**Product**
Belt-driven linear slide actuator with 900 mm stroke and a servo motor.

**Who needs it**
Builders of small assembly and pick-and-place machines. They set several axes side by side and want one that bolts on, runs fast and can be serviced in place.

**Volume and cost**
- 1,200 a year
- Factory cost at most €600, motor included

**Performance**
- Payload 15 kg, horizontal, centre of gravity up to 100 mm above and 100 mm beside the table
- 2,000 mm/s; 20 m/s² with 5 kg, 7 m/s² with 15 kg
- One full stroke every 2 s with 15 kg
- Steady push of 54 N anywhere in the stroke
- Returns to a position within 0.1 mm
- Table held when power is off
- 10,000 h of running

**Must fit**
- Bed: M5 threads in two rows 60 mm apart, six per row at 200 mm pitch. The bed ends 20 mm past the last thread; the space below is free from there.
- Tool plates: four M6 screws at 42 mm (along the stroke) by 44 mm, two 5 mm pins 44 mm apart across; face 60 mm above the bed
- Cabinet: 200 W, 220 V servo driver; 24 V DC

**Limits**
- Length 1,350 mm; width 80 mm, leads apart
- At most 200 mm below the bed
- No fixed part above the tool face, since tool plates overhang both ends
- Mass 8.5 kg

**Environment and service**
- Indoors, dry chips and dust, no washing down
- A new belt goes in with the axis on its bed and the table on its guide

**Our means**
We machine, grind, cut and fold sheet, weld and assemble in house. Regular suppliers cast, forge, extrude, mould, sinter, cut gears, wind springs and coat; standard components come from catalogues.

# The design

**What the belt has to pull**

Table, guide blocks and belt will weigh about 0.9 kg. 5 kg at 20 m/s² then needs 5.9 × 20 = 118 N, and 15 kg at 7 m/s² needs 15.9 × 7 = 111 N. At 7 m/s² each ramp to 2 m/s lasts 0.29 s, so a stroke every 2 s averages 111 × √(0.57/2) = 59 N (root mean square). The offset payload rolls the table with 15 × 9.81 × 0.1 = 15 N m.

**Where a long motor fits**

A 200 W servo with brake is 116 mm long. Laid across the axis it breaks the 80 mm width. In line with the beam it needs a bevel gear. Standing on top it breaks the rule about the tool face. So it hangs below the drive end, past the end of the bed, shaft up. The column starts 57 mm beyond the last bed screw and reaches 161 mm below the bed.

An upright shaft means upright pulleys, so the belt stands on edge with its two runs side by side.

**One pulley size settles speed, thrust and room**

The belt has 3 mm pitch and is 15 mm wide. Eighteen teeth move the table 54 mm a turn on a pitch radius of 8.59 mm.

- Speed: 2,000 / 54 × 60 = 2,222 rpm, against the motor's 3,000.
- Thrust: 0.64 N m / 8.59 mm = 74 N rated; 1.9 N m gives 221 N peak.

Twelve teeth would need 3,333 rpm. Twenty-four would leave 56 N rated, below the 59 N of the duty. Speed and thrust need no gearbox. But the load's inertia is some 30 times that of the rotor as drawn; whether the servo controls that has to be settled with its maker.

The small pulley also lets both runs lie above the guide blocks, close to the table's web. One run is cut and ends at the web; the return run passes it with 2.5 mm to spare.

**Keeping belt pull off the motor**

The pulley cannot sit on the motor shaft: its tooth root is 14.0 mm across and the shaft is 14 mm. It is therefore cut in one piece with its own 12 mm shaft, between a 6001 below and a 6901 above. A jaw coupling joins it to the motor and plugs together blind when the motor is raised. At 136 N belt tension the upper bearing carries about 141 N. With a 2.9 kN rating that is some 65,000 h at top speed.

The idler runs in two 6901 and takes the same belt flanges, so one turned part serves four places.

**Tension, and what it loads**

With the table near the drive, the short run takes nearly all the thrust. It stays taut only while thrust is below tension. 136 N covers the 118 N needed. For moves at full peak thrust the tension goes to 221 N, and the metal parts must bear 442 N on a belt end, 663 N on the idler. Their stresses are still to be worked out, first in the 3 mm end cover, which takes the idler's pull over a 36 mm opening.

The idler's holder slides in the end block. An M4 screw through the end cover draws it outward, with 6 mm left from the working position, enough to take up 12 mm of belt.

The belt is an open length. Each end goes into a steel holder bolted to the table's web, and a toothed aluminium stopper drops in from above. A joined loop would have to go on with the table off its guide, which the brief rules out.

**A table on one narrow rail**

Two rails would need aligning and cost a second set of blocks. One 15 mm rail with three long blocks sits on the beam's floor. With the payload 100 mm up, 127 mm above the belt, braking gives 15 × 7 × 0.127 = 13.3 N m in pitch. The outer blocks, 118 mm apart, take that as 113 N up and down.

In roll the rail's footing governs. 15 N m over half the rail's width is 2.0 kN, shared by four M3 screws: 0.5 kN each, against roughly 1.6 kN of preload.

**Closing the slot**

The web leaves through an 18 mm slot. Bellows folding to an eighth of the stroke would add about 110 mm at each end and pass 1,350 mm. A 25 × 0.15 mm stainless band needs only room for a clamp at each end. Magnet strips hold it down, an acetal slider lifts it through the table, and acetal guides lay it back. Its bends have a radius of about 36 mm: 193,000 × 0.15 / (2 × 36) = 400 MPa, below the 965 MPa yield of full-hard 301. The bends reverse at every stroke, 18 million times in 10,000 h, so fatigue decides and needs an endurance test.

**Processes that suit 1,200 a year**

The cost aim decides for sawn aluminium profiles. Beam, end block, drive housing, motor mount and motor cover are all extruded, then milled where they need it. Die castings would need far dearer tools, and their bores would still be machined. Extrusion asks for one constant section, so windows, screw passages and hollows run along each piece. The mass limit also rules out a steel beam: the aluminium one weighs about 2.5 kg, and steel would add more than 4 kg.

- Table, table cover and belt stoppers are sawn from profiles too.
- Both pulleys start from one toothed bar and are turned.
- Pulley holder, belt holders and return flange are milled from bar.
- End block cover, closing plate and motor end cover are laser-cut from one sheet thickness; band clamps and bearing retainer are laser-cut from stainless steel.
- Band guides and slider are moulded in acetal, which slides on steel; the grommet is moulded in nitrile rubber.
- The long screws of the motor cover are cold-headed.

Rail, blocks, belt, bearings, coupling and motor are bought.

**Leads**

Nothing electric moves with the table, so there is no cable chain. Power, brake and encoder leads pass a slit grommet in the motor cover and end in keyed plugs. An M4 earth thread sits on the housing's rear face.

**Building it and changing a belt**

Rail first, then return flange and drive housing. The drive shaft goes up into the housing from below. The table, with blocks and belt holders, runs on from the idler end. End block and idler follow, then belt, stoppers and end plates, then mount, motor and motor cover. Slider, band, table cover, band guides and clamps close the top.

For a new belt, the band guides, table cover, band with its clamps and both end plates come off and the idler holder slides out. The end block shares its two screws with its cover, so it then sits on its dowels alone. The belt is led round both pulleys, and its ends are clamped through the slot. The rail is greased through the same slot.

**Check against the brief**

- Stroke 900 mm: met, 906 mm between buffers.
- Speed: met, 2,222 of 3,000 rpm.
- Acceleration: met by calculation, 118 and 111 N against 136 N tension and 221 N peak, which leaves 18 N for friction.
- Duty: met by calculation, 59 of 74 N before friction.
- Push 54 N: met by calculation, 74 N rated, leaving 20 N for friction.
- Payload and offset: met by calculation, 0.5 kN on a rail screw against 1.6 kN of preload.
- Repeatability 0.1 mm: to be tested. With the table at the idler end the belt gives about 1 mm per 90 N, so 5 N of changing friction shifts it 0.06 mm.
- Holding without power: to be tested; 54 N at the table asks 0.46 N m of the brake.
- 10,000 h: missed by the guide blocks at the full sideways offset. 15 N m over the 15 mm between ball rows loads each of the three like 0.67 kN, about 0.92 kN with weight and with braking in pitch and yaw. Rated 6.4 kN, they last 50 × (6.4 / 0.92)³ = 16,800 km if they share the load evenly; a stroke every 2 s makes 16,200 km. The outer two alone would carry about 1.3 kN each and last 50 × (6.4 / 1.3)³ = 6,000 km. Three leave little to spare: one that carries 10% more than its share lasts 12,600 km. How evenly they share, and what evens it out, has to be worked out before release; the model has nothing for that yet. Within 65 mm of the centre line they reach it even if one carries 1.4 times its share, shocks apart. For shocks at 2 m/s catalogues multiply the load by 1.5 or more, which at full offset leaves 5,000 km even with equal shares. So a guide with wider-set ball rows must go in; the model doesn't have it yet. Pulley bearings met by calculation; belt and band to be tested.
- Length: met, 1,254 of 1,350 mm over screw heads. Width: met, 71.5 of 80 mm over the grommet. Below the bed: met, 161 of 200 mm.
- Fixed parts below the tool face: met, 56 mm against 60 mm.
- Mass: met, 8.1 of 8.5 kg.
- Bed: met, two rows of six holes at 60 × 200 mm, column 37 mm clear of the bed's end. Tool plate: met, M6 at 42 × 44 mm, pins 44 mm apart. Cabinet: met, 200 W, 220 V motor and 24 V brake.
- Dry chips and dust: to be tested. The band is not watertight.
- Belt change in place: met, the 12.8 mm wide stoppers pass the 18 mm slot.
- €600: not costed; parts and labour have to be priced before release. Profiles, shared flanges, common toothed bar and catalogue units serve it.

Trade-offs I accept:

- 15 kg at 20 m/s² would need 318 N, so full payload and full acceleration do not go together.
- The buffers take homing and jogging.
- The blocks are rated for 220 N m in roll, but the rail would lift off its screws near 48 N m. The block figure must not be quoted for the axis.
- The encoder is incremental, so the axis homes after power-up.
- Position switches fit only between the bed screws.

A crash at full speed brings 32 J, which the driver's limits must prevent. I don't accept limits alone, since a torn belt frees the table from the motor, and 32 J over the buffers' 2.5 mm averages 13 kN, which can break an end off: the manual calls for a fixed guard around the axis, built as part of the machine, that holds table and payload if they come loose at 2 m/s.

design.py (build123d, millimetres) builds the pieces and their assembly, and ends with product, the parts list, where each made piece names the folder of its shop programs. Its other words: bodies: what moves as one, the first standing still; joins: how the copies of a body hold; joints: a tree, each at 0 in the pose drawn; flexible: thin and springy; stops: copies that meet at the end of a range; couples: gears, screws, belts and cables; cables: drawn only; order: each copy with the way it comes from, and how far; show: about six seconds of the product at work; stands: false if it is held, hung or bolted down; mounted: what a wall, door or bench holds; bends: pressed aside as the other moves; in_place: wound, tied or threaded where it sits; carries: the load of its use; yearly: how many are made in a year; spec: the ratings, loads, sizes and flows of such a product; drives: what moves each axis; tools: tool points with their payload. Part 1 of 2:

FILE: design.py
"""Belt-driven rodless slider, frame 32: 900 mm stroke, 200 W AC servo with brake underneath.

x runs from the idler end to the drive. Heights are counted from the base face of the beam.
"""
import math

from build123d import *


# Beam
BODY_L, BODY_W, BODY_H = 1090, 70, 45
LEDGE_Z, UPPER_W, EDGE_R, LEDGE_R = 29, 48, 3, 2
DATUM_H, SIDE_RECESS = 8, 0.5                          # reference land along the foot
SWITCH_Y, SWITCH_Z, SWITCH_D, SWITCH_MOUTH = 32.2, 25, 4.2, 3       # 4 mm C-slot for drop-in magnetic switches, which lock by their own screw
WALL, LIP, FLOOR, SLOT_W = 2.5, 3, 3.5, 18
SUMP_W, SUMP_Z = 46, 20                                # lower part of the room
CELL_Y, CELL_Z, CELL_W, CELL_H = 28.7, 13.2, 7.4, 7.6  # hollow under each ledge
PAD_W, PAD_Z, SEAT_W, SEAT_Z = 20, 6.2, 15.1, 5        # seat for a 15 mm profile rail
STRIP_Y, STRIP_W, STRIP_T = 11.2, 2, 1                 # magnet strips under the band
BASE_HOLE_D, BASE_PITCH, BASE_COUNT, BASE_ROWS = 5.5, 200, 6, 60    # for the user's M5 screws
PORT_Y, PORT_LOW, PORT_HIGH, PORT_THREAD = 28, 5.5, 21, 11          # M5 screw ports
DOWEL_D, DOWEL_L, DOWEL_DEPTH = 3, 8, 4.5
DOWEL_TIGHT, DOWEL_SLIP = 2.98, 3.03                   # reamed
BODY_DOWEL_Y, BODY_DOWEL_Z = 24, 25.5
PLATE_T = 3.04                                         # sheet of the three end covers
LEAD = 0.5                                             # lead-in on seats, spigots and shafts

RAIL_L, RAIL_W, RAIL_H, RAIL_PITCH, RAIL_COUNT, RAIL_GRIP = 1088, 15, 10, 40, 27, 5.5
RACE_Z, RACE_R = 7, 1.2
GUIDE_H, BLOCK_L, BLOCK_STEEL_L, BLOCK_W, BLOCK_H = 16, 58.8, 43.4, 32, 12
BLOCKS_X, BLOCK_HOLES, BLOCK_THREAD = (-59, 0, 59), (25, 25), 4

# Belt and pulleys: S3M, 18 teeth, 54 mm a turn
PITCH, TEETH, BELT_W, BELT_Z = 3, 18, 15, 33
TURN = PITCH * TEETH
PITCH_R = TURN / (2 * math.pi)
CORD_DEPTH = 0.38                                      # from the pitch line to the land between the teeth
PULLEY_R = PITCH_R - CORD_DEPTH
BELT_BACK, TOOTH_W, TOOTH_H = 0.96, 1.95, 1.14         # S3M tooth: its flanks are arcs of its own width
GROOVE_W, GROOVE_DEPTH, TIP_R = TOOTH_W + 0.1, 1.2, 0.28
BELT_STRETCH = 6                                       # at 136 N; the belt is cut so much shorter than its way
TEETH_W, RIM_D, RIM_T, RIM_EDGE = 16, 21, 1.2, 0.8
IDLER_X, DRIVE_X = 33, 1203                            # a whole number of belt pitches apart

# Table
TRAVEL, TABLE_L, TABLE_W, TABLE_Z, TABLE_CHAMFER = 906, 130, 60, 60, 2.5
CARRIAGE_L, WING_Z = 182, 45.8
TOOL_HOLES, TOOL_THREAD, TOOL_DRILL = (42, 44), 9.5, 11.5           # four M6
PIN_D, PIN_DEPTH, PIN_SLOT_L = 5, 5, 6                 # 5 H9 dowel hole and slot
FOOT_Z = SEAT_Z + GUIDE_H
FOOT_W, FOOT_H, GUTTER_Y = 41, 8.8, 16                 # the ribs beside the gutters meet the buffers
SOLE_T, SOLE_ROOT_T, SOLE_STEP_Y = 2.5, 3.2, 9         # the heads of the block screws stay below the belt
SHOULDER_H, SHOULDER_PLAY = 3, 0.5                     # all blocks bear on the near shoulder and clear the far one
WEB_NEAR, WEB_FAR, WEB_X, WEB_Z = 6.2, 4.6, 75, 44.5   # 2.5 clear of the belt's return run
NECK_W, NECK_Z = 15, 41.5                              # the web widens above the belt
DECK_Z, DECK_R = 22.5, 4                               # seat of a belt holder at each end of the web
LUG_W, LUG_Z, LUG_R = 8, 50.5, 2                       # carry the band guides
CHANNEL_W, CHANNEL_Z, ACCESS_D = 32, 49.6, 6.2         # way of the seal band, holes over the inner block screws
LID_Z, LID_TONGUE, LID_TONGUE_T, LID_PLAY = 54.1, 1.5, 2, 0.25
FOAM_L, FOAM_W, FOAM_T, FOAM_SQUEEZE = 110, 2.5, 2, 0.5 # presses the table cover up and the band slider down
MAGNET_D, MAGNET_T = 6, 3

# Belt holders and stoppers
HOLDER_L, HOLDER_TOP, HOLDER_WALL, HOLDER_FLOOR = 18, 41, 2.6, 25.2
HOLDER_X, HOLDER_SCREW_Z, HOLDER_THREAD = WEB_X + HOLDER_L / 2, 27, 13
LAND_Y = PULLEY_R + BELT_BACK - 0.15                   # the stopper squeezes the belt against this wall by 0.15
STOPPER_L, STOPPER_GROOVES, STOPPER_Z, STOPPER_THREAD = 15.8, 5, BELT_Z - BELT_W / 2, 5.5
TAB_L, TAB_Z, TAB_PLAY = 9.8, 37, 0.1                  # the stopper's tab hands the belt's pull to the holder

# Band guides and seal band
GUIDE_L, GUIDE_TOP, GUIDE_SWEEP, GUIDE_WALL, GUIDE_DRAFT = (CARRIAGE_L - TABLE_L) / 2, 11, 3.5, 2, 1
HOOD_W, HOOD_ROOT, HOOD_TIP, GUIDE_BLEND = 27, 9.7, 7.1, 0.5
GUIDE_Z, GUIDE_RIB, NOSE_R = 45.5, 1.8, 1.2            # underside; wall between hood and arms; edge that lays the band down
GUIDE_SCREW_X, GUIDE_SCREW_Y, GUIDE_BOSS_D = 5.4, 21.6, 10
GUIDE_CBORE_D, GUIDE_SEAT_T = 7.4, 1.5                 # a captive washer spreads each screw's pressure on the acetal
GUIDE_GAP = 0.2                                        # seam between guide and table, which takes the gate's scar
SLIDER_L, SLIDER_W, SLIDER_T, SLIDER_RAMP = TABLE_L - 2 * LID_PLAY, 31.2, 2, 0.5
BAND_W, BAND_T, BAND_CREST, BAND_FOOT = 25, 0.15, 60, 90
CLAMP_L, CLAMP_W, CLAMP_T, CLAMP_SCREW_Y, CLAMP_THREAD, CLAMP_GAP = 42, 7, 1.52, 16.5, 6, 0.2
BUFFER_D, BUFFER_L, BUFFER_SEAT, BUFFER_DEPTH, BUFFER_Y, BUFFER_Z = 6, 8, 5.6, 5.5, 18, 25.4
FOOT_L = BODY_L - TRAVEL - 2 * (BUFFER_L - BUFFER_DEPTH)

# Idler end
END_L, END_H, END_SHELF, END_R, TENSION_Z = 59, 54, 9, 2.5, 30
WINDOW_W, WINDOW_H, WINDOW_Z, WINDOW_R = 26, 22, 32, 3.5            # way of the belt and the belt holders
END_CELL_W, END_CELL_H, END_CELL_Z = 44, 7, 7
FORK_W, FORK_R, FORK_GAP, FORK_PLAY = 36, 7.5, 20, 0.05             # the close play keeps the idler upright
FORK_BACK, FORK_THROAT, FORK_NOSE = 24, 12.3, 14       # from the idler's axis
FORK_BOTTOM, FORK_TOP, WAY_DEPTH = 19.2, 17.8, 48.5    # the blind way ends short of the band's shelf
CLIP_D, CLIP_T, CLIP_GROOVE, IDLER_FLOAT = 25.2, 1.2, 1.3, 0.2      # DIN 472 circlip for a 24 mm bore

# Drive end
FLANGE_T, HOUSING_L, HOUSING_Z, HOUSING_TOP, NOTCH_W = 12, 81, 5, 56, 44
CBORE_D, CBORE_DEPTH = 9.2, 5.5                        # for M5 cap screws
TUNNEL_W, TUNNEL_Z, TUNNEL_TOP = 42, 24.5, 43
TIE_Y, TIE_LOW, TIE_HIGH = 28, 33, 49                  # housing screws
TIE_DEPTH, TIE_THREAD, TIE_DRILL = 19.5, 9.7, 11
HOUSING_DOWEL_Y, HOUSING_DOWEL_Z = 17, 12
CLOSING_LOW, CLOSING_HIGH, CLOSING_THREAD = (28, 24.5), (17, 49), 6.5
EARTH_Y, EARTH_Z, EARTH_THREAD, EARTH_ROOM = 14, 12, 8.5, 6         # a DIN 46234 M4 lug lies flat on the bare housing
LOWER_BEARING, UPPER_BEARING = (12, 28, 8), (12, 24, 6)             # 6001 and 6901; the idler has two 6901
SHAFT_D, BOSS_D, BOSS_T, PASSAGE_D, RELIEF_D, RELIEF_DEPTH = 12, 15, 1.1, 26, 20, 1.5
BEARING_PRESS, RIM_BORE = 0.01, 12.04                  # m5 journals; the flanges slip on
LOWER_TOP = BELT_Z - TEETH_W / 2 - RIM_T - BOSS_T
LOWER_Z, UPPER_Z = LOWER_TOP - LOWER_BEARING[2], 2 * BELT_Z - LOWER_TOP
UPPER_TOP = UPPER_Z + UPPER_BEARING[2]
IDLER_END = UPPER_TOP - BELT_Z
UPPER_FLOOR = UPPER_TOP + 0.3                          # the lower bearing locates the shaft, the upper one floats
RECESS_D, SPIGOT_H, SPIGOT_PLAY = 48, 2.5, 0.05
RETAINER_D, RETAINER_BORE, RETAINER_T, RETAINER_PCD = 46, 24, 1.9, 38
HUB_D, HUB_L, JAW_GAP, JAW_L, JAW_R, JAW_ANGLE = 30, 11, 13, 11.5, 8, 34       # jaw coupling 30 x 35
HUB_SCREW_R, HUB_SCREW_SEAT, HUB_SLIT, SPIDER_T, SHAFT_PROUD = 10.5, 4.5, 1.5, 10, 1

# Motor column
COLUMN_L, MOUNT_Z, COVER_L, COVER_WALL = 84, -39, 119, 2
MOUNT_BORE, MOUNT_STEP, MOUNT_STEP_L = 42, 2, 67
MOUNT_GAP = 0.5                                        # the mount seats on the housing alone, clear of return flange and closing plate
MOUNT_STEP_W = BODY_W - 2 * COVER_WALL - 0.4
MOUNT_CELLS, MOUNT_CELL_W = ((-35, 8), (31.5, 13)), 34 # middle and length of its two hollows
MOUNT_SCREWS, MOUNT_THREAD, MOUNT_DOWEL = (30, 54), 11, (0, 29)
COVER_SCREWS, COVER_PORT_D, COVER_THREAD = (74, 48), 6.4, 6.5
COVER_SCREW_L, COVER_SCREW_WIRE, COVER_SCREW_THREAD = 127, 2.7, 12
MOTOR_W, MOTOR_L, MOTOR_FLANGE_T, MOTOR_PCD, MOTOR_THREAD = 60, 116, 8, 70, 10  # 60 mm servo flange
PILOT_D, PILOT_H, MOTOR_SHAFT_D, MOTOR_SHAFT_L = 50, 3, 14, 30
PILOT_BORE, PILOT_DEPTH = PILOT_D + 0.02, PILOT_H + 0.5
MOTOR_BODY_W, STATOR_L, BRAKE_L, ENCODER_W = 58, 66, 30, 46
MOTOR_Z = MOUNT_Z - MOUNT_STEP
LEAD_X, GROMMET_W, GROMMET_H, GROMMET_LIP, GROMMET_R = 33, 11, 31, 1.5, 3.5    # cable exit
GROMMET_SQUEEZE, LEAD_SQUEEZE = 0.3, 0.1               # mm in the notch; share of each lead's diameter
POWER_D, BRAKE_D, ENCODER_D = 6, 4.5, 6
ENCODER_EXIT, POWER_EXIT, BRAKE_EXIT = 7, 16, 24.5     # above the end cover
POWER_OUTLET, BRAKE_OUTLET = (-12, -64), (6, -76)      # y and z on the motor
PLUG_Y, PLUG_L = 70, 20
ENCODER_PLUG, POWER_PLUG, BRAKE_PLUG = (1236, 3, 3), (1250, 2, 2), (1260, 1, 2)  # x, columns and rows of pins

# Places
BODY_X = 62
FLANGE_X = BODY_X + BODY_L
HOUSING_X = FLANGE_X + FLANGE_T
COLUMN_X = HOUSING_X + COLUMN_L / 2
AXIS_IN_HOUSING, AXIS_IN_COLUMN = DRIVE_X - HOUSING_X, DRIVE_X - COLUMN_X
TABLE_X = FLANGE_X - (BODY_L - TRAVEL) / 2
COVER_Z = MOUNT_Z - COVER_L
BASE_Z = PLATE_T - COVER_Z
COUPLING_Z = MOTOR_Z + MOTOR_SHAFT_L - SHAFT_PROUD
SHAFT_Z = COUPLING_Z + JAW_GAP

# Metric screws: pitch, clearance hole, cap head diameter, key
SCREWS = {3: (0.5, 3.4, 5.5, 2.5), 4: (0.7, 4.5, 7, 3), 5: (0.8, 5.5, 8.5, 4), 6: (1, 6.6, 10, 5)}
CLEAR = {d: row[1] for d, row in SCREWS.items()}
WASHERS = {3: (3.2, 7, 0.5), 4: (4.3, 9, 0.8)}         # ISO 7089: bore, outside, thickness
CSK_D, CSK_HOLE_D, CSK_KEY, CSK_SOCKET = 6.72, 6.9, 2, 1.3          # ISO 10642 M3
HANG, STAND = (Align.CENTER, Align.CENTER, Align.MAX), (Align.CENTER, Align.CENTER, Align.MIN)


def grid(a, b, at=(0, 0)):
    return [(at[0] + i * a / 2, at[1] + j * b / 2) for i, j in ((-1, -1), (1, -1), (1, 1), (-1, 1))]


def pair(y, z):
    return [(-y, z), (y, z)]


def row(middle, pitch, count):
    return [middle + (k - (count - 1) / 2) * pitch for k in range(count)]


def ring(d, count, start=0):
    return [(d / 2 * math.cos(a), d / 2 * math.sin(a)) for a in (math.radians(start + 360 * k / count) for k in range(count))]


PORTS = pair(PORT_Y, PORT_LOW) + pair(PORT_Y, PORT_HIGH)
END_SCREWS = [(PORT_Y, PORT_HIGH), (-PORT_Y, PORT_LOW)]
BODY_DOWELS, HOUSING_DOWELS = pair(BODY_DOWEL_Y, BODY_DOWEL_Z), pair(HOUSING_DOWEL_Y, HOUSING_DOWEL_Z)
BUFFERS = pair(BUFFER_Y, BUFFER_Z)
TIES = pair(TIE_Y, TIE_LOW) + pair(TIE_Y, TIE_HIGH)
CLOSING_SCREWS = pair(*CLOSING_LOW) + pair(*CLOSING_HIGH)
BASE_HOLES = [(x, y) for y in (-BASE_ROWS / 2, BASE_ROWS / 2) for x in row(BODY_L / 2, BASE_PITCH, BASE_COUNT)]
RAIL_HOLES = row(0, RAIL_PITCH, RAIL_COUNT)
BLOCK_SCREWS = [p for x in BLOCKS_X for p in grid(*BLOCK_HOLES, (x, 0))]
INNER_BLOCK_SCREWS = [(x, y) for x, y in BLOCK_SCREWS if abs(x) < TABLE_L / 2]
GUIDE_SCREWS = grid(TABLE_L + 2 * GUIDE_SCREW_X, 2 * GUIDE_SCREW_Y)
RETAINER_SCREWS = ring(RETAINER_PCD, 4, 45)
MOTOR_SCREWS = ring(MOTOR_PCD, 4, 45)
GROMMET_HOLES = [(ENCODER_EXIT, ENCODER_D), (POWER_EXIT, POWER_D), (BRAKE_EXIT, BRAKE_D)]
END_CLAMP_X = END_L - END_SHELF + CLAMP_GAP + CLAMP_W / 2


def outline(corners):
    """A face through corners (u, v) or (u, v, radius)."""
    with BuildSketch() as face:
        Polygon(*[c[:2] for c in corners], align=None)
        for u, v, radius in (c for c in corners if len(c) == 3):
            fillet(face.vertices().sort_by_distance((u, v, 0))[0], radius)
    return face.sketch


def both_sides(half):
    return half + [(-c[0], *c[1:]) for c in reversed(half)]


def on_end(x, spots, way=1):
    """Places (y, z) on an end face that looks toward +x or -x."""
    return [Location((x, y, z), (0, 90 * way, 0)) for y, z in spots]


def on_top(z, spots, way=1):
    """Places (x, y) on a face that looks up or down."""
    return [Location((x, y, z), (0 if way > 0 else 180, 0, 0)) for x, y in spots]


def bore(d, depth, lead=0):
    Cylinder(d / 2, depth, align=HANG, mode=Mode.SUBTRACT)
    if lead:
        Cone(d / 2, d / 2 + lead, lead, align=HANG, mode=Mode.SUBTRACT)


def tap_drill(d, thread):
    """Diameter and depth of the hole under a blind thread."""
    return d - SCREWS[d][0], thread + 3 * SCREWS[d][0]


def tapped(d, thread):
    bore(d, thread)
    bore(*tap_drill(d, thread))


def turned(corners):
    """The half section (radius, z) of a round piece."""
    return Plane.XZ * outline(corners)


# ---------------------------------------------------------------- beam

def body_section():
    side, upper = BODY_W / 2, UPPER_W / 2
    near, far = STRIP_Y - STRIP_W / 2 - 0.05, STRIP_Y + STRIP_W / 2 + 0.05
    with BuildSketch() as section:
        add(outline(both_sides([
            (side, 0, 0.5), (side, DATUM_H), (side - SIDE_RECESS, DATUM_H + SIDE_RECESS), (side - SIDE_RECESS, SWITCH_Z), (side, SWITCH_Z),
            (side, LEDGE_Z, LEDGE_R), (upper, LEDGE_Z, 0.5), (upper, BODY_H, EDGE_R),
            (far, BODY_H), (far, BODY_H - STRIP_T), (near, BODY_H - STRIP_T), (near, BODY_H),
            (SLOT_W / 2, BODY_H), (SLOT_W / 2, BODY_H - LIP, 0.5), (upper - WALL, BODY_H - LIP, 1.5),
            (upper - WALL, SUMP_Z + 1.5, 2), (SUMP_W / 2, SUMP_Z, 2), (SUMP_W / 2, FLOOR, 2),
            (PAD_W / 2 + 1, FLOOR, 1), (PAD_W / 2, PAD_Z, 0.5)])))
        with Locations(*pair(CELL_Y, CELL_Z)):
            RectangleRounded(CELL_W, CELL_H, 1.5, mode=Mode.SUBTRACT)
        with Locations(*pair(SWITCH_Y, SWITCH_Z)):
            Circle(SWITCH_D / 2, mode=Mode.SUBTRACT)
        with Locations(*pair(side, SWITCH_Z)):
            Rectangle(2 * (side - SWITCH_Y), SWITCH_MOUTH, mode=Mode.SUBTRACT)
        with Locations(*PORTS):
            Circle(tap_drill(5, 0)[0] / 2, mode=Mode.SUBTRACT)
    return section.sketch


def make_body():
    with BuildPart() as body:
        extrude(Plane.YZ * body_section(), BODY_L, dir=(1, 0, 0))
        with Locations((BODY_L / 2, 0, SEAT_Z)):
            Box(BODY_L, SEAT_W, PAD_Z, align=STAND, mode=Mode.SUBTRACT)
        with Locations(*on_top(SEAT_Z, [(BODY_L / 2 + x, 0) for x in RAIL_HOLES])):
            bore(3, SEAT_Z)
        with Locations(*on_top(LEDGE_Z, BASE_HOLES)):
            bore(BASE_HOLE_D, LEDGE_Z)
        with Locations(*on_end(0, END_SCREWS, -1), *on_end(BODY_L, PORTS)):
            bore(5, PORT_THREAD)
        with Locations(*on_end(0, BODY_DOWELS, -1), *on_end(BODY_L, BODY_DOWELS)):
            bore(DOWEL_TIGHT, DOWEL_DEPTH, 0.3)
    return body.part


def make_guide_rail():
    with BuildPart() as rail:
        with BuildSketch(Plane.YZ):
            Rectangle(RAIL_W, RAIL_H, align=(Align.CENTER, Align.MIN))
            with Locations(*pair(RAIL_W / 2, RACE_Z)):
                Circle(RACE_R, mode=Mode.SUBTRACT)
        extrude(amount=RAIL_L / 2, both=True)
        with Locations(*on_top(RAIL_H, [(x, 0) for x in RAIL_HOLES])):
            bore(6, RAIL_H - RAIL_GRIP)
            bore(3.5, RAIL_H)
    return rail.part


def make_guide_block():
    with BuildPart() as block:
        with Locations((0, 0, GUIDE_H)):
            Box(BLOCK_STEEL_L, BLOCK_W, BLOCK_H, align=HANG)
        with Locations((0, 0, GUIDE_H - 0.4)):
            Box(BLOCK_L, BLOCK_W - 0.8, BLOCK_H - 0.4, align=HANG)
        with BuildSketch(Plane.YZ):
            Rectangle(RAIL_W + 0.6, RAIL_H + 0.3, align=(Align.CENTER, Align.MIN))
            with Locations(*pair(RAIL_W / 2, RACE_Z)):
                Circle(RACE_R - 0.02, mode=Mode.SUBTRACT)
        extrude(amount=BLOCK_L / 2, both=True, mode=Mode.SUBTRACT)
        with Locations(*on_top(GUIDE_H, grid(*BLOCK_HOLES))):
            bore(3, BLOCK_THREAD)
    return block.part


def make_magnet_strip():
    with BuildPart() as strip:
        Box(RAIL_L, STRIP_W, STRIP_T, align=HANG)
    return strip.part


def make_seal_band():
    """Origin under the table's middle, on top of the beam."""
    rise, run = CHANNEL_Z + SLIDER_T - BODY_H, BAND_FOOT - BAND_CREST
    start, end = BODY_X - END_SHELF + CLAMP_GAP - TABLE_X, HOUSING_X - CLAMP_GAP - TABLE_X
    with BuildPart() as band:
        with BuildSketch(Plane.XZ):
            with BuildLine():
                for lift in (0, BAND_T):
                    Line((-BAND_CREST, rise + lift), (BAND_CREST, rise + lift))
                    for way, last in ((-1, start), (1, end)):
                        middle = (way * (BAND_CREST + run / 2), rise / 2 + lift)
                        TangentArc((way * BAND_CREST, rise + lift), middle, tangent=(way, 0))
                        TangentArc((way * BAND_FOOT, lift), middle, tangent=(-way, 0))
                        Line((way * BAND_FOOT, lift), (last, lift))
                for last in (start, end):
                    Line((last, 0), (last, BAND_T))
            make_face()
        extrude(amount=BAND_W / 2, both=True)
    return band.part


def make_band_clamp():
    with BuildPart() as clamp:
        with BuildSketch():
            RectangleRounded(CLAMP_W, CLAMP_L, 1.5)
            with Locations((0, -CLAMP_SCREW_Y), (0, CLAMP_SCREW_Y)):
                Circle(CLEAR[3] / 2, mode=Mode.SUBTRACT)
        extrude(amount=CLAMP_T)
    return clamp.part


def make_buffer():
    with BuildPart() as buffer:
        Cylinder(BUFFER_D / 2, BUFFER_L, align=STAND)
        chamfer(buffer.edges().filter_by(GeomType.CIRCLE), 0.4)
    return buffer.part


# ---------------------------------------------------------------- table

def table_half(web, shoulder, stock):
    side, channel, foot = TABLE_W / 2, CHANNEL_W / 2, FOOT_W / 2
    heel, low, high = FOOT_Z - SHOULDER_H, LID_Z - 2 * LID_PLAY, LID_Z + LID_TONGUE_T
    return [
        (shoulder - stock, FOOT_Z - stock), (shoulder - stock, heel + 2 * LEAD + stock), (shoulder + 2 * LEAD, heel), (foot, heel, 0.5),
        (foot, FOOT_Z + FOOT_H, 0.5), (GUTTER_Y, FOOT_Z + FOOT_H, 0.5), (GUTTER_Y, FOOT_Z + SOLE_T), (SOLE_STEP_Y, FOOT_Z + SOLE_T),
        (web, FOOT_Z + SOLE_ROOT_T, 1), (web, NECK_Z), (NECK_W / 2, WEB_Z), (NECK_W / 2, WING_Z, 0.5),
        (side, WING_Z, 0.5), (side, TABLE_Z - TABLE_CHAMFER), (side - TABLE_CHAMFER - stock, TABLE_Z + stock),
        (channel, TABLE_Z + stock), (channel, high), (channel + LID_TONGUE, high), (channel + LID_TONGUE, low),
        (channel, low), (channel, CHANNEL_Z, 0.5)]


def table_section(stock=0):
    near, far = table_half(WEB_NEAR, BLOCK_W / 2, stock), table_half(WEB_FAR, BLOCK_W / 2 + SHOULDER_PLAY, stock)
    return outline(far + [(-c[0], *c[1:]) for c in reversed(near)])


def table_plan():
    """The top with its four lugs."""
    end, inner, outer = TABLE_L / 2, GUIDE_SCREW_Y - LUG_W / 2, GUIDE_SCREW_Y + LUG_W / 2
    quarter = [(end, inner, LUG_R), (WEB_X, inner), (WEB_X, outer), (end, outer, LUG_R), (end, TABLE_W / 2)]
    return outline(both_sides([(c[0], -c[1], *c[2:]) for c in reversed(quarter)] + quarter))


def make_table():
    """Both runs of the belt pass over its foot, one on each side of the web."""
    with BuildPart() as table:
        extrude(Plane.YZ * table_section(), FOOT_L / 2, both=True)
        with Locations(*[(way * (TABLE_L + GUIDE_L) / 2, 0, LUG_Z) for way in (-1, 1)]):
            Box(GUIDE_L, TABLE_W, TABLE_Z, align=STAND, mode=Mode.SUBTRACT)
        with BuildSketch(Plane.XY.offset(WEB_Z)):
            Rectangle(CARRIAGE_L, TABLE_W)
            add(table_plan(), mode=Mode.SUBTRACT)
        extrude(amount=LUG_Z - WEB_Z, mode=Mode.SUBTRACT)
        with BuildSketch(Plane.XY.offset(DECK_Z)):
            with Locations(*pair(WEB_X + HOLDER_L, 0)):
                RectangleRounded(2 * HOLDER_L, 2 * GUTTER_Y, DECK_R)
        extrude(amount=WEB_Z - DECK_Z, mode=Mode.SUBTRACT)
        with Locations(*on_end(-WEB_X, [(0, HOLDER_SCREW_Z)], -1), *on_end(WEB_X, [(0, HOLDER_SCREW_Z)])):
            tapped(5, HOLDER_THREAD)
        with Locations(*on_top(LUG_Z, GUIDE_SCREWS)):
            bore(3, LUG_Z - WING_Z)
        with Locations(*on_top(CHANNEL_Z, INNER_BLOCK_SCREWS)):
            bore(ACCESS_D, CHANNEL_Z - WING_Z)
        with Locations(*on_top(FOOT_Z, BLOCK_SCREWS, -1)):
            bore(CLEAR[3], SOLE_T)
        with Locations(*on_top(TABLE_Z, grid(*TOOL_HOLES))):
            bore(6, TOOL_THREAD, 0.3)
            bore(tap_drill(6, 0)[0], TOOL_DRILL)
        with Locations((0, TOOL_HOLES[1] / 2, TABLE_Z)):
            bore(PIN_D, PIN_DEPTH, 0.3)
        with BuildSketch(Plane.XY.offset(TABLE_Z)):
            with Locations((0, -TOOL_HOLES[1] / 2)):
                SlotOverall(PIN_SLOT_L, PIN_D, rotation=90)
        extrude(amount=-PIN_DEPTH, mode=Mode.SUBTRACT)
        with Locations(Location((0, -FOOT_W / 2, FOOT_Z + FOOT_H / 2), (90, 0, 0))):
            bore(MAGNET_D + 0.1, MAGNET_T)
    return table.part


def table_cover_section():
    side = CHANNEL_W / 2 - LID_PLAY
    return outline(both_sides([(side + LID_TONGUE, 0, 0.4), (side + LID_TONGUE, LID_TONGUE_T, 0.4), (side, LID_TONGUE_T),
                               (side, TABLE_Z - LID_Z - LID_PLAY)]))


def make_table_cover():
    with BuildPart() as cover:
        extrude(Plane.YZ * table_cover_section(), TABLE_L / 2 - LID_PLAY, both=True)
    return cover.part


def make_cover_pad():
    """Hangs from the table cover, drawn at its free thickness."""
    with BuildPart() as pad:
        Box(FOAM_L, FOAM_W, FOAM_T, align=HANG)
    return pad.part


def make_band_slider():
    """Lies in the table's channel and carries the band's hump; its two rails guide the band's edges and take the cover pads."""
    end, rail = SLIDER_L / 2, LID_Z - FOAM_T + FOAM_SQUEEZE - CHANNEL_Z
    bed, rails = (Plane.XZ * outline(both_sides([(end, 0), (end, SLIDER_T - SLIDER_RAMP), (BAND_CREST - 1, top, 10)])) for top in (SLIDER_T, rail))
    with BuildPart() as slider:
        extrude(rails, SLIDER_W / 2, both=True)
        Box(SLIDER_L, SLIDER_W - 2 * FOAM_W, rail, align=STAND, mode=Mode.SUBTRACT)
        extrude(bed, SLIDER_W / 2 - FOAM_W, both=True)
    return slider.part


def guide_plan(inset=0):
    root, side, heel = GUIDE_GAP + inset, TABLE_W / 2 - inset, GUIDE_L - GUIDE_SWEEP - inset
    return outline([(root, -side), (heel, -side, EDGE_R - inset), (GUIDE_L - inset, -HOOD_W / 2),
                    (GUIDE_L - inset, HOOD_W / 2), (heel, side, EDGE_R - inset), (root, side)])


def hood_plane(drop=0):
    return Plane((0, 0, HOOD_ROOT - drop), x_dir=(GUIDE_L, 0, HOOD_TIP - HOOD_ROOT), z_dir=(HOOD_ROOT - HOOD_TIP, 0, GUIDE_L))


def guide_hollows():
    """The room under the two arms, which the table's lugs enter, and under the hood."""
    seat, nose = LUG_Z - GUIDE_Z, GUIDE_L - GUIDE_WALL
    with BuildPart() as arms:
        extrude(guide_plan(GUIDE_WALL), GUIDE_TOP - GUIDE_WALL, dir=(0, 0, 1), taper=GUIDE_DRAFT)
        with BuildSketch():
            Rectangle(4 * GUIDE_L, HOOD_W + 2 * GUIDE_RIB)
        extrude(amount=GUIDE_TOP, taper=-GUIDE_DRAFT, mode=Mode.SUBTRACT)
        fillet([e for e in arms.edges() if e.center().Z > 1], GUIDE_BLEND)
        with BuildSketch(Plane.XY.offset(seat)):
            with Locations((0, -GUIDE_SCREW_Y), (0, GUIDE_SCREW_Y)):
                SlotCenterToCenter(2 * GUIDE_SCREW_X, GUIDE_BOSS_D)
        extrude(amount=GUIDE_TOP - seat, taper=-GUIDE_DRAFT, mode=Mode.SUBTRACT)
        with BuildSketch():
            with Locations((1, -GUIDE_SCREW_Y), (1, GUIDE_SCREW_Y)):
                Rectangle(2 * GUIDE_WALL, LUG_W + 2 * LUG_R + 0.3)
        extrude(amount=seat, taper=GUIDE_DRAFT)
    with BuildPart() as hood:
        with BuildSketch():
            with Locations((-1, 0)):
                Rectangle(nose + 1, HOOD_W, align=(Align.MIN, Align.CENTER))
        extrude(amount=GUIDE_TOP, taper=GUIDE_DRAFT)
        split(bisect_by=hood_plane(GUIDE_WALL), keep=Keep.BOTTOM)
        fillet([e for e in hood.edges() if e.center().X > 1 and e.center().Z > 1], GUIDE_BLEND)
        lip = outline([(nose - 3, -1), (GUIDE_L, -1), (GUIDE_L, 0), (nose - 0.1, 0, NOSE_R), (nose - 0.1, 2), (nose - 3, 2)])
        extrude(Plane.XZ * lip, HOOD_W / 2 - 0.1, both=True)
    return [*arms.solids(), *hood.solids()]


def make_band_guide():
    """Open below, it is set down over the laid band and screwed to the lugs. Origin at the table's end face, on the guide's underside."""
    screws = [(GUIDE_SCREW_X, y) for y in (-GUIDE_SCREW_Y, GUIDE_SCREW_Y)]
    with BuildPart() as recess:
        with BuildSketch(Plane.XY.offset(GUIDE_TOP)):
            Rectangle(4 * GUIDE_L, HOOD_W)
        extrude(amount=-GUIDE_TOP, taper=GUIDE_DRAFT)
        split(bisect_by=hood_plane(), keep=Keep.TOP)
        fillet(recess.edges().sort_by(SortBy.LENGTH)[-4:].sort_by(Axis.Z)[:2], GUIDE_BLEND)
    with BuildPart() as guide:
        extrude(guide_plan(), GUIDE_TOP, dir=(0, 0, 1), taper=GUIDE_DRAFT)
        fillet(guide.edges().group_by(Axis.Z)[-1].sort_by(Axis.X)[1:], GUIDE_BLEND)
        add(recess.part, mode=Mode.SUBTRACT)
        add(guide_hollows(), mode=Mode.SUBTRACT)
        with BuildSketch(Plane.XY.offset(LUG_Z + GUIDE_SEAT_T - GUIDE_Z)):
            with Locations(*screws):
                Circle(GUIDE_CBORE_D / 2)
        extrude(amount=GUIDE_TOP, taper=-GUIDE_DRAFT, mode=Mode.SUBTRACT)
        with Locations(*on_top(GUIDE_TOP, screws)):
            bore(CLEAR[3], GUIDE_TOP)
    return guide.part


def make_belt_holder():
    """Stands on the table's deck against the end of the web. Its slot is open above, and takes a belt end together with its stopper."""
    wall = -LAND_Y - HOLDER_WALL
    section = outline([(wall, DECK_Z), (WEB_FAR, DECK_Z), (WEB_FAR, HOLDER_TOP), (LEAD - WEB_FAR, HOLDER_TOP), (-WEB_FAR, HOLDER_TOP - LEAD),
                       (-WEB_FAR, HOLDER_FLOOR), (-LAND_Y, HOLDER_FLOOR), (-LAND_Y, HOLDER_TOP - LEAD), (-LAND_Y - LEAD, HOLDER_TOP), (wall, HOLDER_TOP)])
    with BuildPart() as holder:
        extrude(Plane.YZ * section, HOLDER_L / 2, both=True)
        with Locations((0, 0, TAB_Z)):
            Box(TAB_L + 2 * TAB_PLAY, 2 * WEB_FAR, HOLDER_TOP - TAB_Z, align=STAND, mode=Mode.SUBTRACT)
            bore(4, STOPPER_THREAD)
            bore(tap_drill(4, 0)[0], TAB_Z - HOLDER_SCREW_Z)
        with Locations(*on_end(HOLDER_L / 2, [(0, HOLDER_SCREW_Z)])):
            bore(CLEAR[5], HOLDER_L)
    return holder.part


def flank(width, top, depth):
    """Three points (half width, depth below the land) on the flank of an S3M tooth or groove."""
    return [(math.sqrt(TOOTH_W ** 2 - (v + CORD_DEPTH) ** 2) - TOOTH_W + width / 2, v) for v in (top, (top + depth) / 2, depth)]


def tooth_groove():
    """An S3M groove in a land that looks toward -y, PULLEY_R from the origin."""
    right = [(u, v - PULLEY_R) for u, v in flank(GROOVE_W, -CORD_DEPTH, GROOVE_DEPTH)]
    left = [(-u, v) for u, v in right]
    with BuildSketch() as groove:
        with BuildLine():
            ThreePointArc(*right)
            ThreePointArc(*left)
            Line(left[0], right[0])
            Line(left[-1], right[-1])
        make_face()
    return groove.sketch


def stopper_section():
    groove = tooth_groove()
    with BuildSketch() as section:
        add(outline(both_sides([(STOPPER_L / 2, -PULLEY_R), (STOPPER_L / 2, -WEB_FAR, 0.5), (TAB_L / 2, -WEB_FAR), (TAB_L / 2, WEB_FAR, 0.5)])))
        with GridLocations(PITCH, 0, STOPPER_GROOVES, 1):
            add(groove, mode=Mode.SUBTRACT)
        fillet(vertices().group_by(Axis.Y)[0], TIP_R)
    return section.sketch


def make_belt_stopper():
    """Its five grooves take five teeth of the belt's end. Origin on the screw's axis."""
    with BuildPart() as stopper:
        extrude(Plane.XY.offset(STOPPER_Z) * stopper_section(), HOLDER_TOP - STOPPER_Z, dir=(0, 0, 1))
        with Locations((0, 0, TAB_Z)):
            Box(STOPPER_L, 2 * WEB_FAR, TAB_Z - STOPPER_Z, align=HANG, mode=Mode.SUBTRACT)
        with Locations((0, 0, HOLDER_TOP)):
            bore(CLEAR[4], HOLDER_TOP - TAB_Z)
    return stopper.part


# ---------------------------------------------------------------- belt and pulleys

CENTRES = DRIVE_X - IDLER_X
BELT_TEETH = round(2 * CENTRES / PITCH) + TEETH
BELT_L = (BELT_TEETH + 1) * PITCH - 2 * WEB_X - BELT_STRETCH        # each end reaches one tooth past its stopper
FIRST_TOOTH = (TABLE_X + HOLDER_X - IDLER_X) % PITCH   # along the belt from the idler, on the near run
PULLEY_TURN = FIRST_TOOTH * 360 / TURN


def on_belt(s, out):
    """The point s along the pitch line and out beyond the pulleys' rim, counted from the idler's axis."""
    lap, s = divmod(s, CENTRES + TURN / 2)
    a, r = max(s - CENTRES, 0) / PITCH_R, PULLEY_R + out
    x, y = min(s, CENTRES) + r * math.sin(a), -r * math.cos(a)
    return (CENTRES - x, -y) if lap % 2 else (x, y)


def make_belt():
    """An open length, drawn at its working tension."""
    edges, side = [], flank(TOOTH_W, 0, TOOTH_H)
    for s in (FIRST_TOOTH + k * PITCH for k in range(BELT_TEETH)):
        rise, fall = [on_belt(s - u, -v) for u, v in side], [on_belt(s + u, -v) for u, v in reversed(side)]
        edges += [Edge.make_three_point_arc(*rise), Edge.make_line(rise[-1], fall[0]),
                  Edge.make_three_point_arc(*fall), Edge.make_line(fall[-1], on_belt(s + PITCH - side[0][0], 0))]
    back = Pos(CENTRES / 2, 0) * SlotCenterToCenter(CENTRES, 2 * (PULLEY_R + BELT_BACK))
    section = Pos(0, 0, -BELT_W / 2) * Face(back.wire(), [Wire(edges)])
    with BuildPart() as belt:
        extrude(section, BELT_W, dir=(0, 0, 1), clean=False)
    return belt.part


def pulley_section():
    """Toothed bar stock, from which both pulleys are turned."""
    groove = tooth_groove()
    with BuildSketch() as section:
        Circle(PULLEY_R)
        with PolarLocations(0, TEETH):
            add(groove, mode=Mode.SUBTRACT)
        fillet([v for v in vertices() if math.hypot(v.X, v.Y) > PULLEY_R - 0.01 and abs(v.Y) > 0.01], TIP_R)
    return section.sketch


JOURNAL_R = (SHAFT_D + BEARING_PRESS) / 2
PULLEY_TOP = [(PITCH_R, TEETH_W / 2), (JOURNAL_R, TEETH_W / 2), (JOURNAL_R, IDLER_END - LEAD), (JOURNAL_R - LEAD, IDLER_END), (0, IDLER_END)]


def drive_pulley_profile():
    """Origin in the middle of the teeth."""
    end, low, step = (SHAFT_D - 0.02) / 2, SHAFT_Z - BELT_Z, LOWER_Z - BELT_Z
    return [(0, low), (end - LEAD, low), (end, low + LEAD), (end, step - LEAD), (JOURNAL_R, step), (JOURNAL_R, -TEETH_W / 2), (PITCH_R, -TEETH_W / 2),
            *PULLEY_TOP]


def make_drive_pulley():
    with BuildPart() as pulley:
        extrude(pulley_section(), BELT_Z, both=True)
        revolve(turned(drive_pulley_profile()), Axis.Z, mode=Mode.INTERSECT)
    return pulley.part


RIM = [(PULLEY_R, 0), (RIM_D / 2, RIM_T - RIM_EDGE), (RIM_D / 2, RIM_T)]     # flared toward the belt


def make_drive_flange():
    """Guides the belt's edge on both pulleys; its boss bears on the bearing's inner ring."""
    with BuildPart() as flange:
        revolve(turned([(RIM_BORE / 2, LEAD), (RIM_BORE / 2 + LEAD, 0), *RIM,
                        (BOSS_D / 2, RIM_T), (BOSS_D / 2, RIM_T + BOSS_T), (RIM_BORE / 2, RIM_T + BOSS_T)]), Axis.Z)
    return flange.part


def idler_pulley_profile():
    """Like the drive pulley it has a journal at each end, for the same flanges and a 6901."""
    return [(r, -z) for r, z in reversed(PULLEY_TOP)] + PULLEY_TOP


def make_idler_pulley():
    with BuildPart() as pulley:
        extrude(pulley_section(), BELT_Z, both=True)
        revolve(turned(idler_pulley_profile()), Axis.Z, mode=Mode.INTERSECT)
    return pulley.part


def fork_outline(grow=0):
    """Across the beam, about the idler's middle."""
    side = FORK_W / 2 + grow
    return Plane.YZ * outline(both_sides([(side, -FORK_BOTTOM - grow, FORK_R + grow), (side, FORK_TOP + grow, FORK_R + grow)]))


def make_pulley_holder():
    """The idler goes in from below with its bearings on, up to the lip, and a circlip holds it. Origin in the middle of the idler."""
    with BuildPart() as holder:
        extrude(Pos(-FORK_BACK, 0, 0) * fork_outline(), FORK_BACK + FORK_NOSE, dir=(1, 0, 0))
        with Locations((-FORK_THROAT, 0, 0)):
            Box(FORK_THROAT + FORK_NOSE, FORK_W, FORK_GAP, align=(Align.MIN, Align.CENTER, Align.CENTER), mode=Mode.SUBTRACT)
        with Locations(*on_top(-FORK_BOTTOM, [(0, 0)], -1)):
            bore(UPPER_BEARING[1], FORK_BOTTOM + IDLER_END + IDLER_FLOAT, 0.3)
        with Locations((0, 0, FORK_TOP)):
            bore(RELIEF_D, FORK_TOP)
        with Locations((0, 0, CLIP_GROOVE - CLIP_T - IDLER_END)):
            bore(CLIP_D, CLIP_GROOVE)
        with Locations(*on_end(-FORK_BACK, [(0, TENSION_Z - BELT_Z)], -1)):
            bore(4, FORK_BACK - FORK_THROAT)
    return holder.part


def make_circlip():
    """DIN 472, as it sits in its groove."""
    with BuildPart() as clip:
        with BuildSketch():
            Circle(CLIP_D / 2)
            with Locations((0.5, 0)):
                Circle(CLIP_D / 2 - 2.1, mode=Mode.SUBTRACT)
            with PolarLocations(CLIP_D / 2 - 2.3, 2, -25, 100):
                Circle(2.1)
                Circle(1, mode=Mode.SUBTRACT)
            Rectangle(CLIP_D, 5, align=(Align.MIN, Align.CENTER), mode=Mode.SUBTRACT)
        extrude(amount=-CLIP_T)
    return clip.part


# ---------------------------------------------------------------- idler end

def end_outline():
    return outline(both_sides([(BODY_W / 2, 0, END_R), (BODY_W / 2, LEDGE_Z, END_R), (UPPER_W / 2, LEDGE_Z, 1), (UPPER_W / 2, END_H, EDGE_R)]))


def end_block_section():
    with BuildSketch() as section:
        add(end_outline())
        with Locations((0, WINDOW_Z)):
            RectangleRounded(WINDOW_W, WINDOW_H, WINDOW_R, mode=Mode.SUBTRACT)
        with Locations((0, END_CELL_Z)):
            RectangleRounded(END_CELL_W, END_CELL_H, 2, mode=Mode.SUBTRACT)
        with Locations(*pair(CELL_Y, CELL_Z)):
            RectangleRounded(CELL_W, CELL_H - 2, 1.5, mode=Mode.SUBTRACT)
        with Locations(*END_SCREWS):
            Circle(CLEAR[5] / 2, mode=Mode.SUBTRACT)
    return section.sketch


def make_end_block():
    """The pulley holder slides in a blind way that opens under the cover."""
    with BuildPart() as block:
        extrude(Plane.YZ * end_block_section(), END_L, dir=(1, 0, 0))
        extrude(Pos(0, 0, BELT_Z) * fork_outline(FORK_PLAY), WAY_DEPTH, dir=(1, 0, 0), mode=Mode.SUBTRACT)
        chamfer(block.faces().sort_by(Axis.X)[0].inner_wires().sort_by(SortBy.LENGTH)[-1].edges(), LEAD)
        with Locations((END_L - END_SHELF / 2, 0, BODY_H)):
            Box(END_SHELF, BODY_W, END_H, align=STAND, mode=Mode.SUBTRACT)
        with Locations(*on_top(BODY_H, [(END_CLAMP_X, -CLAMP_SCREW_Y), (END_CLAMP_X, CLAMP_SCREW_Y)])):
            tapped(3, CLAMP_THREAD)
        with Locations(*on_end(END_L, BODY_DOWELS)):
            bore(DOWEL_SLIP, DOWEL_DEPTH, 0.3)
        with Locations(*on_end(END_L, BUFFERS)):
            bore(BUFFER_SEAT, BUFFER_DEPTH, 0.3)
    return block.part


def make_end_block_cover():
    with BuildPart() as cover:
        with BuildSketch():
            add(end_outline())
            with Locations(*END_SCREWS):
                Circle(CLEAR[5] / 2, mode=Mode.SUBTRACT)
            with Locations((0, TENSION_Z)):
                Circle(CLEAR[4] / 2, mode=Mode.SUBTRACT)
        extrude(amount=PLATE_T)
    return cover.part


# ---------------------------------------------------------------- drive end

def housing_outline(bottom=HOUSING_Z):
    return outline(both_sides([(BODY_W / 2, bottom, 0.5), (BODY_W / 2, HOUSING_TOP, EDGE_R)]))


def make_return_flange():
    with BuildPart() as flange:
        with BuildSketch(Plane.YZ):
            add(housing_outline(0))
            with Locations((0, WINDOW_Z)):
                RectangleRounded(WINDOW_W, WINDOW_H, WINDOW_R, mode=Mode.SUBTRACT)
            with Locations((0, BODY_H)):
                Rectangle(NOTCH_W, HOUSING_TOP, align=(Align.CENTER, Align.MIN), mode=Mode.SUBTRACT)
        extrude(amount=FLANGE_T)
        with Locations(*on_end(FLANGE_T, PORTS)):
            bore(CBORE_D, CBORE_DEPTH)
            bore(CLEAR[5], FLANGE_T)
        with Locations(*on_end(FLANGE_T, TIES)):
            bore(5, TIE_THREAD)
            bore(tap_drill(5, 0)[0], TIE_DRILL)
        with Locations(*on_end(FLANGE_T, HOUSING_DOWELS)):
            bore(DOWEL_TIGHT, DOWEL_DEPTH, 0.3)
        with Locations(*on_end(0, BODY_DOWELS, -1)):
            bore(DOWEL_SLIP, DOWEL_DEPTH, 0.3)
        with Locations(*on_end(0, BUFFERS, -1)):
            bore(BUFFER_SEAT, BUFFER_DEPTH, 0.3)
        with Locations(*on_top(BODY_H, [(FLANGE_T / 2, -CLAMP_SCREW_Y), (FLANGE_T / 2, CLAMP_SCREW_Y)])):
            tapped(3, CLAMP_THREAD)
    return flange.part


def housing_section(stock=0):
    with BuildSketch() as section:
        add(housing_outline(HOUSING_Z - stock))
        with Locations((0, (TUNNEL_Z + TUNNEL_TOP) / 2)):
            RectangleRounded(TUNNEL_W, TUNNEL_TOP - TUNNEL_Z, 3, mode=Mode.SUBTRACT)
        with Locations(*TIES):
            Circle(CLEAR[5] / 2, mode=Mode.SUBTRACT)
    return section.sketch


def make_drive_housing():
    axis = (AXIS_IN_HOUSING, 0)
    with BuildPart() as housing:
        extrude(Plane.YZ * housing_section(), HOUSING_L, dir=(1, 0, 0))
        for z, d, top, lead in ((HOUSING_Z, RECESS_D, LOWER_Z, LEAD), (LOWER_Z, LOWER_BEARING[1], LOWER_TOP, LEAD), (LOWER_TOP, PASSAGE_D, TUNNEL_Z, 0),
                                (TUNNEL_TOP, UPPER_BEARING[1], UPPER_FLOOR, LEAD), (UPPER_FLOOR, RELIEF_D, UPPER_FLOOR + RELIEF_DEPTH, 0)):
            with Locations(*on_top(z, [axis], -1)):
                bore(d, top - z, lead)
        with Locations(*on_top(LOWER_Z, [(axis[0] + x, y) for x, y in RETAINER_SCREWS], -1)):
            tapped(3, CLAMP_THREAD)
        with Locations(*on_top(HOUSING_Z, grid(*MOUNT_SCREWS, axis), -1)):
            tapped(5, MOUNT_THREAD)
        with Locations(*on_top(HOUSING_Z, [(axis[0] + MOUNT_DOWEL[0], MOUNT_DOWEL[1])], -1)):
            bore(DOWEL_SLIP, DOWEL_DEPTH, 0.3)
        with Locations(*on_end(0, HOUSING_DOWELS, -1)):
            bore(DOWEL_SLIP, DOWEL_DEPTH, 0.3)
        with Locations(*on_end(HOUSING_L, TIES)):
            bore(CBORE_D, TIE_DEPTH)
        with Locations(*on_end(HOUSING_L, CLOSING_SCREWS)):
            tapped(3, CLOSING_THREAD)
        with Locations(*on_end(HOUSING_L, [(EARTH_Y, EARTH_Z)])):
            tapped(4, EARTH_THREAD)
    return housing.part


def closing_plate_blank():
    """Its far lower corner is cut away for the earth lug and its wire."""
    side, edge, low, top = BODY_W / 2, EARTH_Y - EARTH_ROOM, HOUSING_Z + MOUNT_GAP, EARTH_Z + EARTH_ROOM
    return outline([(-side, low, 0.5), (edge, low, 0.5), (edge, top, EDGE_R), (side, top, 0.5), (side, HOUSING_TOP, EDGE_R), (-side, HOUSING_TOP, EDGE_R)])


def make_closing_plate():
    """With it off, a new belt is led round the drive pulley."""
    with BuildPart() as plate:
        extrude(closing_plate_blank(), PLATE_T, dir=(0, 0, 1))
        with Locations(*on_top(PLATE_T, CLOSING_SCREWS)):
            bore(CLEAR[3], PLATE_T, (CSK_HOLE_D - CLEAR[3]) / 2)
    return plate.part


def make_bearing_retainer():
    with BuildPart() as retainer:
        with BuildSketch():
            Circle(RETAINER_D / 2)
            Circle(RETAINER_BORE / 2, mode=Mode.SUBTRACT)
            with Locations(*RETAINER_SCREWS):
                Circle(CLEAR[3] / 2, mode=Mode.SUBTRACT)
        extrude(amount=RETAINER_T)
    return retainer.part


def mount_section():
    with BuildSketch() as section:
        RectangleRounded(COLUMN_L, BODY_W, EDGE_R)
        with Locations((AXIS_IN_COLUMN, 0)):
            Circle(MOUNT_BORE / 2, mode=Mode.SUBTRACT)
        with Locations(*grid(*MOUNT_SCREWS, (AXIS_IN_COLUMN, 0))):
            Circle(CLEAR[5] / 2, mode=Mode.SUBTRACT)
        for middle, length in MOUNT_CELLS:
            with Locations((middle, 0)):
                RectangleRounded(length, MOUNT_CELL_W, 3, mode=Mode.SUBTRACT)
    return section.sketch

def make_motor_mount():
    """Origin on the column's middle line, at the height of the base face."""
    axis = (AXIS_IN_COLUMN, 0)
    with BuildPart() as mount:
        extrude(Plane.XY.offset(MOTOR_Z) * mount_section(), HOUSING_Z - MOTOR_Z, dir=(0, 0, 1))
        with BuildSketch(Plane.XY.offset(MOTOR_Z)):
            Rectangle(COLUMN_L, BODY_W)
            RectangleRounded(MOUNT_STEP_L, MOUNT_STEP_W, EDGE_R, mode=Mode.SUBTRACT)
        extrude(amount=MOUNT_STEP, mode=Mode.SUBTRACT)
        with Locations((-COLUMN_L / 2, 0, HOUSING_Z)):
            Box(MOUNT_GAP, BODY_W, HOUSING_Z + MOUNT_GAP, align=(Align.MIN, Align.CENTER, Align.MAX), mode=Mode.SUBTRACT)
        with BuildSketch(Plane.XY.offset(HOUSING_Z)):
            with Locations(axis):
                Circle((RECESS_D - SPIGOT_PLAY) / 2)
                Circle(MOUNT_BORE / 2, mode=Mode.SUBTRACT)
        extrude(amount=SPIGOT_H)
        chamfer(mount.faces().sort_by(Axis.Z)[-1].outer_wire().edges(), LEAD)
        with Locations(*on_top(MOTOR_Z, [axis], -1)):
            bore(PILOT_BORE, PILOT_DEPTH, LEAD)
        with Locations(*on_top(MOTOR_Z, grid(*MOUNT_SCREWS, axis), -1)):
            bore(CBORE_D, CBORE_DEPTH)
        with Locations(*on_top(MOTOR_Z, [(axis[0] + x, y) for x, y in MOTOR_SCREWS], -1)):
            tapped(5, MOTOR_THREAD)
        with Locations(*on_top(MOUNT_Z, grid(*COVER_SCREWS), -1)):
            tapped(3, COVER_THREAD)
        with Locations((axis[0] + MOUNT_DOWEL[0], MOUNT_DOWEL[1], HOUSING_Z)):
            bore(DOWEL_TIGHT, DOWEL_DEPTH, 0.3)
    return mount.part


def motor_cover_section():
    with BuildSketch() as room:
        RectangleRounded(COLUMN_L - 2 * COVER_WALL, BODY_W - 2 * COVER_WALL, EDGE_R - COVER_WALL)
        with Locations(*grid(*COVER_SCREWS)):
            Circle(COVER_PORT_D / 2, mode=Mode.SUBTRACT)
        with Locations(*grid(COVER_SCREWS[0] + COVER_PORT_D, COVER_SCREWS[1])):
            Rectangle(COVER_PORT_D, COVER_PORT_D, mode=Mode.SUBTRACT)
    with BuildSketch() as section:
        RectangleRounded(COLUMN_L, BODY_W, EDGE_R)
        add(room.sketch, mode=Mode.SUBTRACT)
        with Locations(*grid(*COVER_SCREWS)):
            Circle(CLEAR[3] / 2, mode=Mode.SUBTRACT)
    return section.sketch


def notch_outline(grow=0):
    side = GROMMET_W / 2 + grow
    return outline(both_sides([(side, 0), (side, GROMMET_H + grow, GROMMET_R + grow)]))


def make_motor_cover():
    """Origin in the middle of its lower end."""
    with BuildPart() as cover:
        extrude(motor_cover_section(), COVER_L, dir=(0, 0, 1))
        extrude(Pos(AXIS_IN_COLUMN + LEAD_X, BODY_W / 2, 0) * (Plane.XZ * notch_outline()), COVER_WALL, dir=(0, -1, 0), mode=Mode.SUBTRACT)
    return cover.part


def make_motor_end_cover():
    with BuildPart() as cover:
        with BuildSketch():
            RectangleRounded(COLUMN_L, BODY_W, EDGE_R)
        extrude(amount=PLATE_T)
        with Locations(*on_top(0, grid(*COVER_SCREWS), -1)):
            bore(CLEAR[3], PLATE_T, (CSK_HOLE_D - CLEAR[3]) / 2)
    return cover.part


COVER_SCREW_HEAD = [(0, 0), (CSK_D / 2 - 0.3, 0), (CSK_D / 2 - 0.3, -0.3), (COVER_SCREW_WIRE / 2, (COVER_SCREW_WIRE - CSK_D) / 2)]


def make_cover_screw():
    """Long M3 screw for the countersink and key of ISO 10642; it runs through a port of the motor cover into the mount."""
    with BuildPart() as screw:
        revolve(turned([*COVER_SCREW_HEAD, (COVER_SCREW_WIRE / 2, -COVER_SCREW_L), (0, -COVER_SCREW_L)]), Axis.Z)
        with Locations((0, 0, -COVER_SCREW_L)):
            Cylinder(3 / 2, COVER_SCREW_THREAD, align=STAND)
        with BuildSketch():
            RegularPolygon(CSK_KEY / 2, 6, major_radius=False)
        extrude(amount=-CSK_SOCKET, mode=Mode.SUBTRACT)
    return screw.part


def make_grommet():
    """z runs through the wall. A knife cut along the row of holes lets the leads in; it is drawn closed."""
    with BuildPart() as grommet:
        extrude(notch_outline(GROMMET_SQUEEZE), COVER_WALL / 2, both=True)
        for way in (-1, 1):
            extrude(Plane.XY.offset(way * COVER_WALL / 2) * notch_outline(GROMMET_LIP), GROMMET_LIP, dir=(0, 0, way))
        for height, d in GROMMET_HOLES:
            with Locations((0, height)):
                Hole(d * (1 - LEAD_SQUEEZE) / 2)
    return grommet.part


# ---------------------------------------------------------------- bought units

ROTOR = [(7, MOTOR_SHAFT_L), (7, -14), (15, -14), (15, -58), (7, -58), (7, -76), (20, -76), (20, -80), (7, -80), (7, -104), (15, -104), (15, -106)]


def make_motor():
    """Origin in the flange face: flange, stator, brake and encoder housing, with the outlets of the three leads."""
    with BuildPart() as motor:
        with BuildSketch():
            RectangleRounded(MOTOR_W, MOTOR_W, 4)
        extrude(amount=-MOTOR_FLANGE_T)
        Cylinder(PILOT_D / 2, PILOT_H, align=STAND)
        chamfer(motor.faces().sort_by(Axis.Z)[-1].edges(), LEAD)
        for top, length, width in ((MOTOR_FLANGE_T, STATOR_L - MOTOR_FLANGE_T, MOTOR_BODY_W), (STATOR_L, BRAKE_L, MOTOR_BODY_W - 1)):
            with BuildSketch(Plane.XY.offset(-top)):
                Rectangle(width, width)
                with PolarLocations(MOTOR_PCD / 2 + 5, 4, 45, rotate=False):
                    RectangleRounded(18, 18, 5, mode=Mode.SUBTRACT)
            extrude(amount=-length)
        with BuildSketch(Plane.XY.offset(-MOTOR_L)):
            Rectangle(ENCODER_W, ENCODER_W)
            chamfer(vertices(), 9)
        extrude(amount=MOTOR_L - STATOR_L - BRAKE_L)
        for (y, z), d in ((POWER_OUTLET, POWER_D), (BRAKE_OUTLET, BRAKE_D)):
            with Locations((LEAD_X - 1, y, z)):
                Box(9, d + 7, 18, align=STAND)
        with Locations((LEAD_X - 4, -6, COVER_Z + ENCODER_EXIT - MOTOR_Z)):
            Box(15, 20, 10)
        with Locations(*on_top(0, MOTOR_SCREWS)):
            bore(CLEAR[5], MOTOR_FLANGE_T)
        room = [(r + (0.03 if r == 7 else 0.5), z + (0.5 if k % 4 in (1, 2) else -0.5)) for k, (r, z) in enumerate(ROTOR)]
        revolve(turned([(0, room[0][1]), *room, (0, room[-1][1])]), Axis.Z, mode=Mode.SUBTRACT)
    return motor.part


def make_motor_rotor():
    """Shaft with magnet core, brake disc and code disc."""
    with BuildPart() as rotor:
        revolve(turned([(0, ROTOR[0][1]), *ROTOR, (0, ROTOR[-1][1])]), Axis.Z)
        chamfer(rotor.faces().sort_by(Axis.Z)[-1].edges(), LEAD)
    return rotor.part


def sectors(inner, outer, angle, count, start):
    with BuildSketch() as arms:
        with PolarLocations(0, count, start):
            Polygon((0, 0), (2 * outer, -2 * outer * math.tan(math.radians(angle / 2))), (2 * outer, 2 * outer * math.tan(math.radians(angle / 2))), align=None)
        Circle(outer, mode=Mode.INTERSECT)
        Circle(inner, mode=Mode.SUBTRACT)
    return arms.sketch


HUB_SCREW = Location((HUB_SCREW_R, -HUB_SCREW_SEAT, -HUB_L / 2), (90, 0, 0))


def make_coupling_hub(shaft):
    """Clamp hub; origin where the three jaws stand on it."""
    with BuildPart() as hub:
        Cylinder(HUB_D / 2, HUB_L, align=HANG)
        extrude(sectors(JAW_R, HUB_D / 2, JAW_ANGLE, 3, 60), JAW_L, dir=(0, 0, 1))
        with Locations(*on_top(-HUB_L, [(0, 0)], -1)):
            bore(shaft, HUB_L, LEAD)
        Box(HUB_D, HUB_SLIT, HUB_L, align=(Align.MIN, Align.CENTER, Align.MAX), mode=Mode.SUBTRACT)
        with Locations(HUB_SCREW):
            Cylinder(3, HUB_D, align=STAND, mode=Mode.SUBTRACT)
            bore(CLEAR[3], HUB_SCREW_SEAT)
            bore(3, HUB_D)
    return hub.part


def make_spider():
    """A pip on each arm holds it midway between the hubs."""
    with BuildPart() as spider:
        with BuildSketch(Plane.XY.offset((JAW_GAP - SPIDER_T) / 2)):
            add(sectors(JAW_R - 1, HUB_D / 2, 60 - JAW_ANGLE, 6, 30))
            Circle(JAW_R - 0.2)
            Circle(JAW_R - 3, mode=Mode.SUBTRACT)
        extrude(amount=SPIDER_T)
        with PolarLocations((JAW_R + HUB_D / 2) / 2, 6, 30):
            Cylinder(1.2, JAW_GAP, align=STAND)
    return spider.part


def plug_size(columns, rows):
    return 4 * columns + 3, 4 * rows + 3
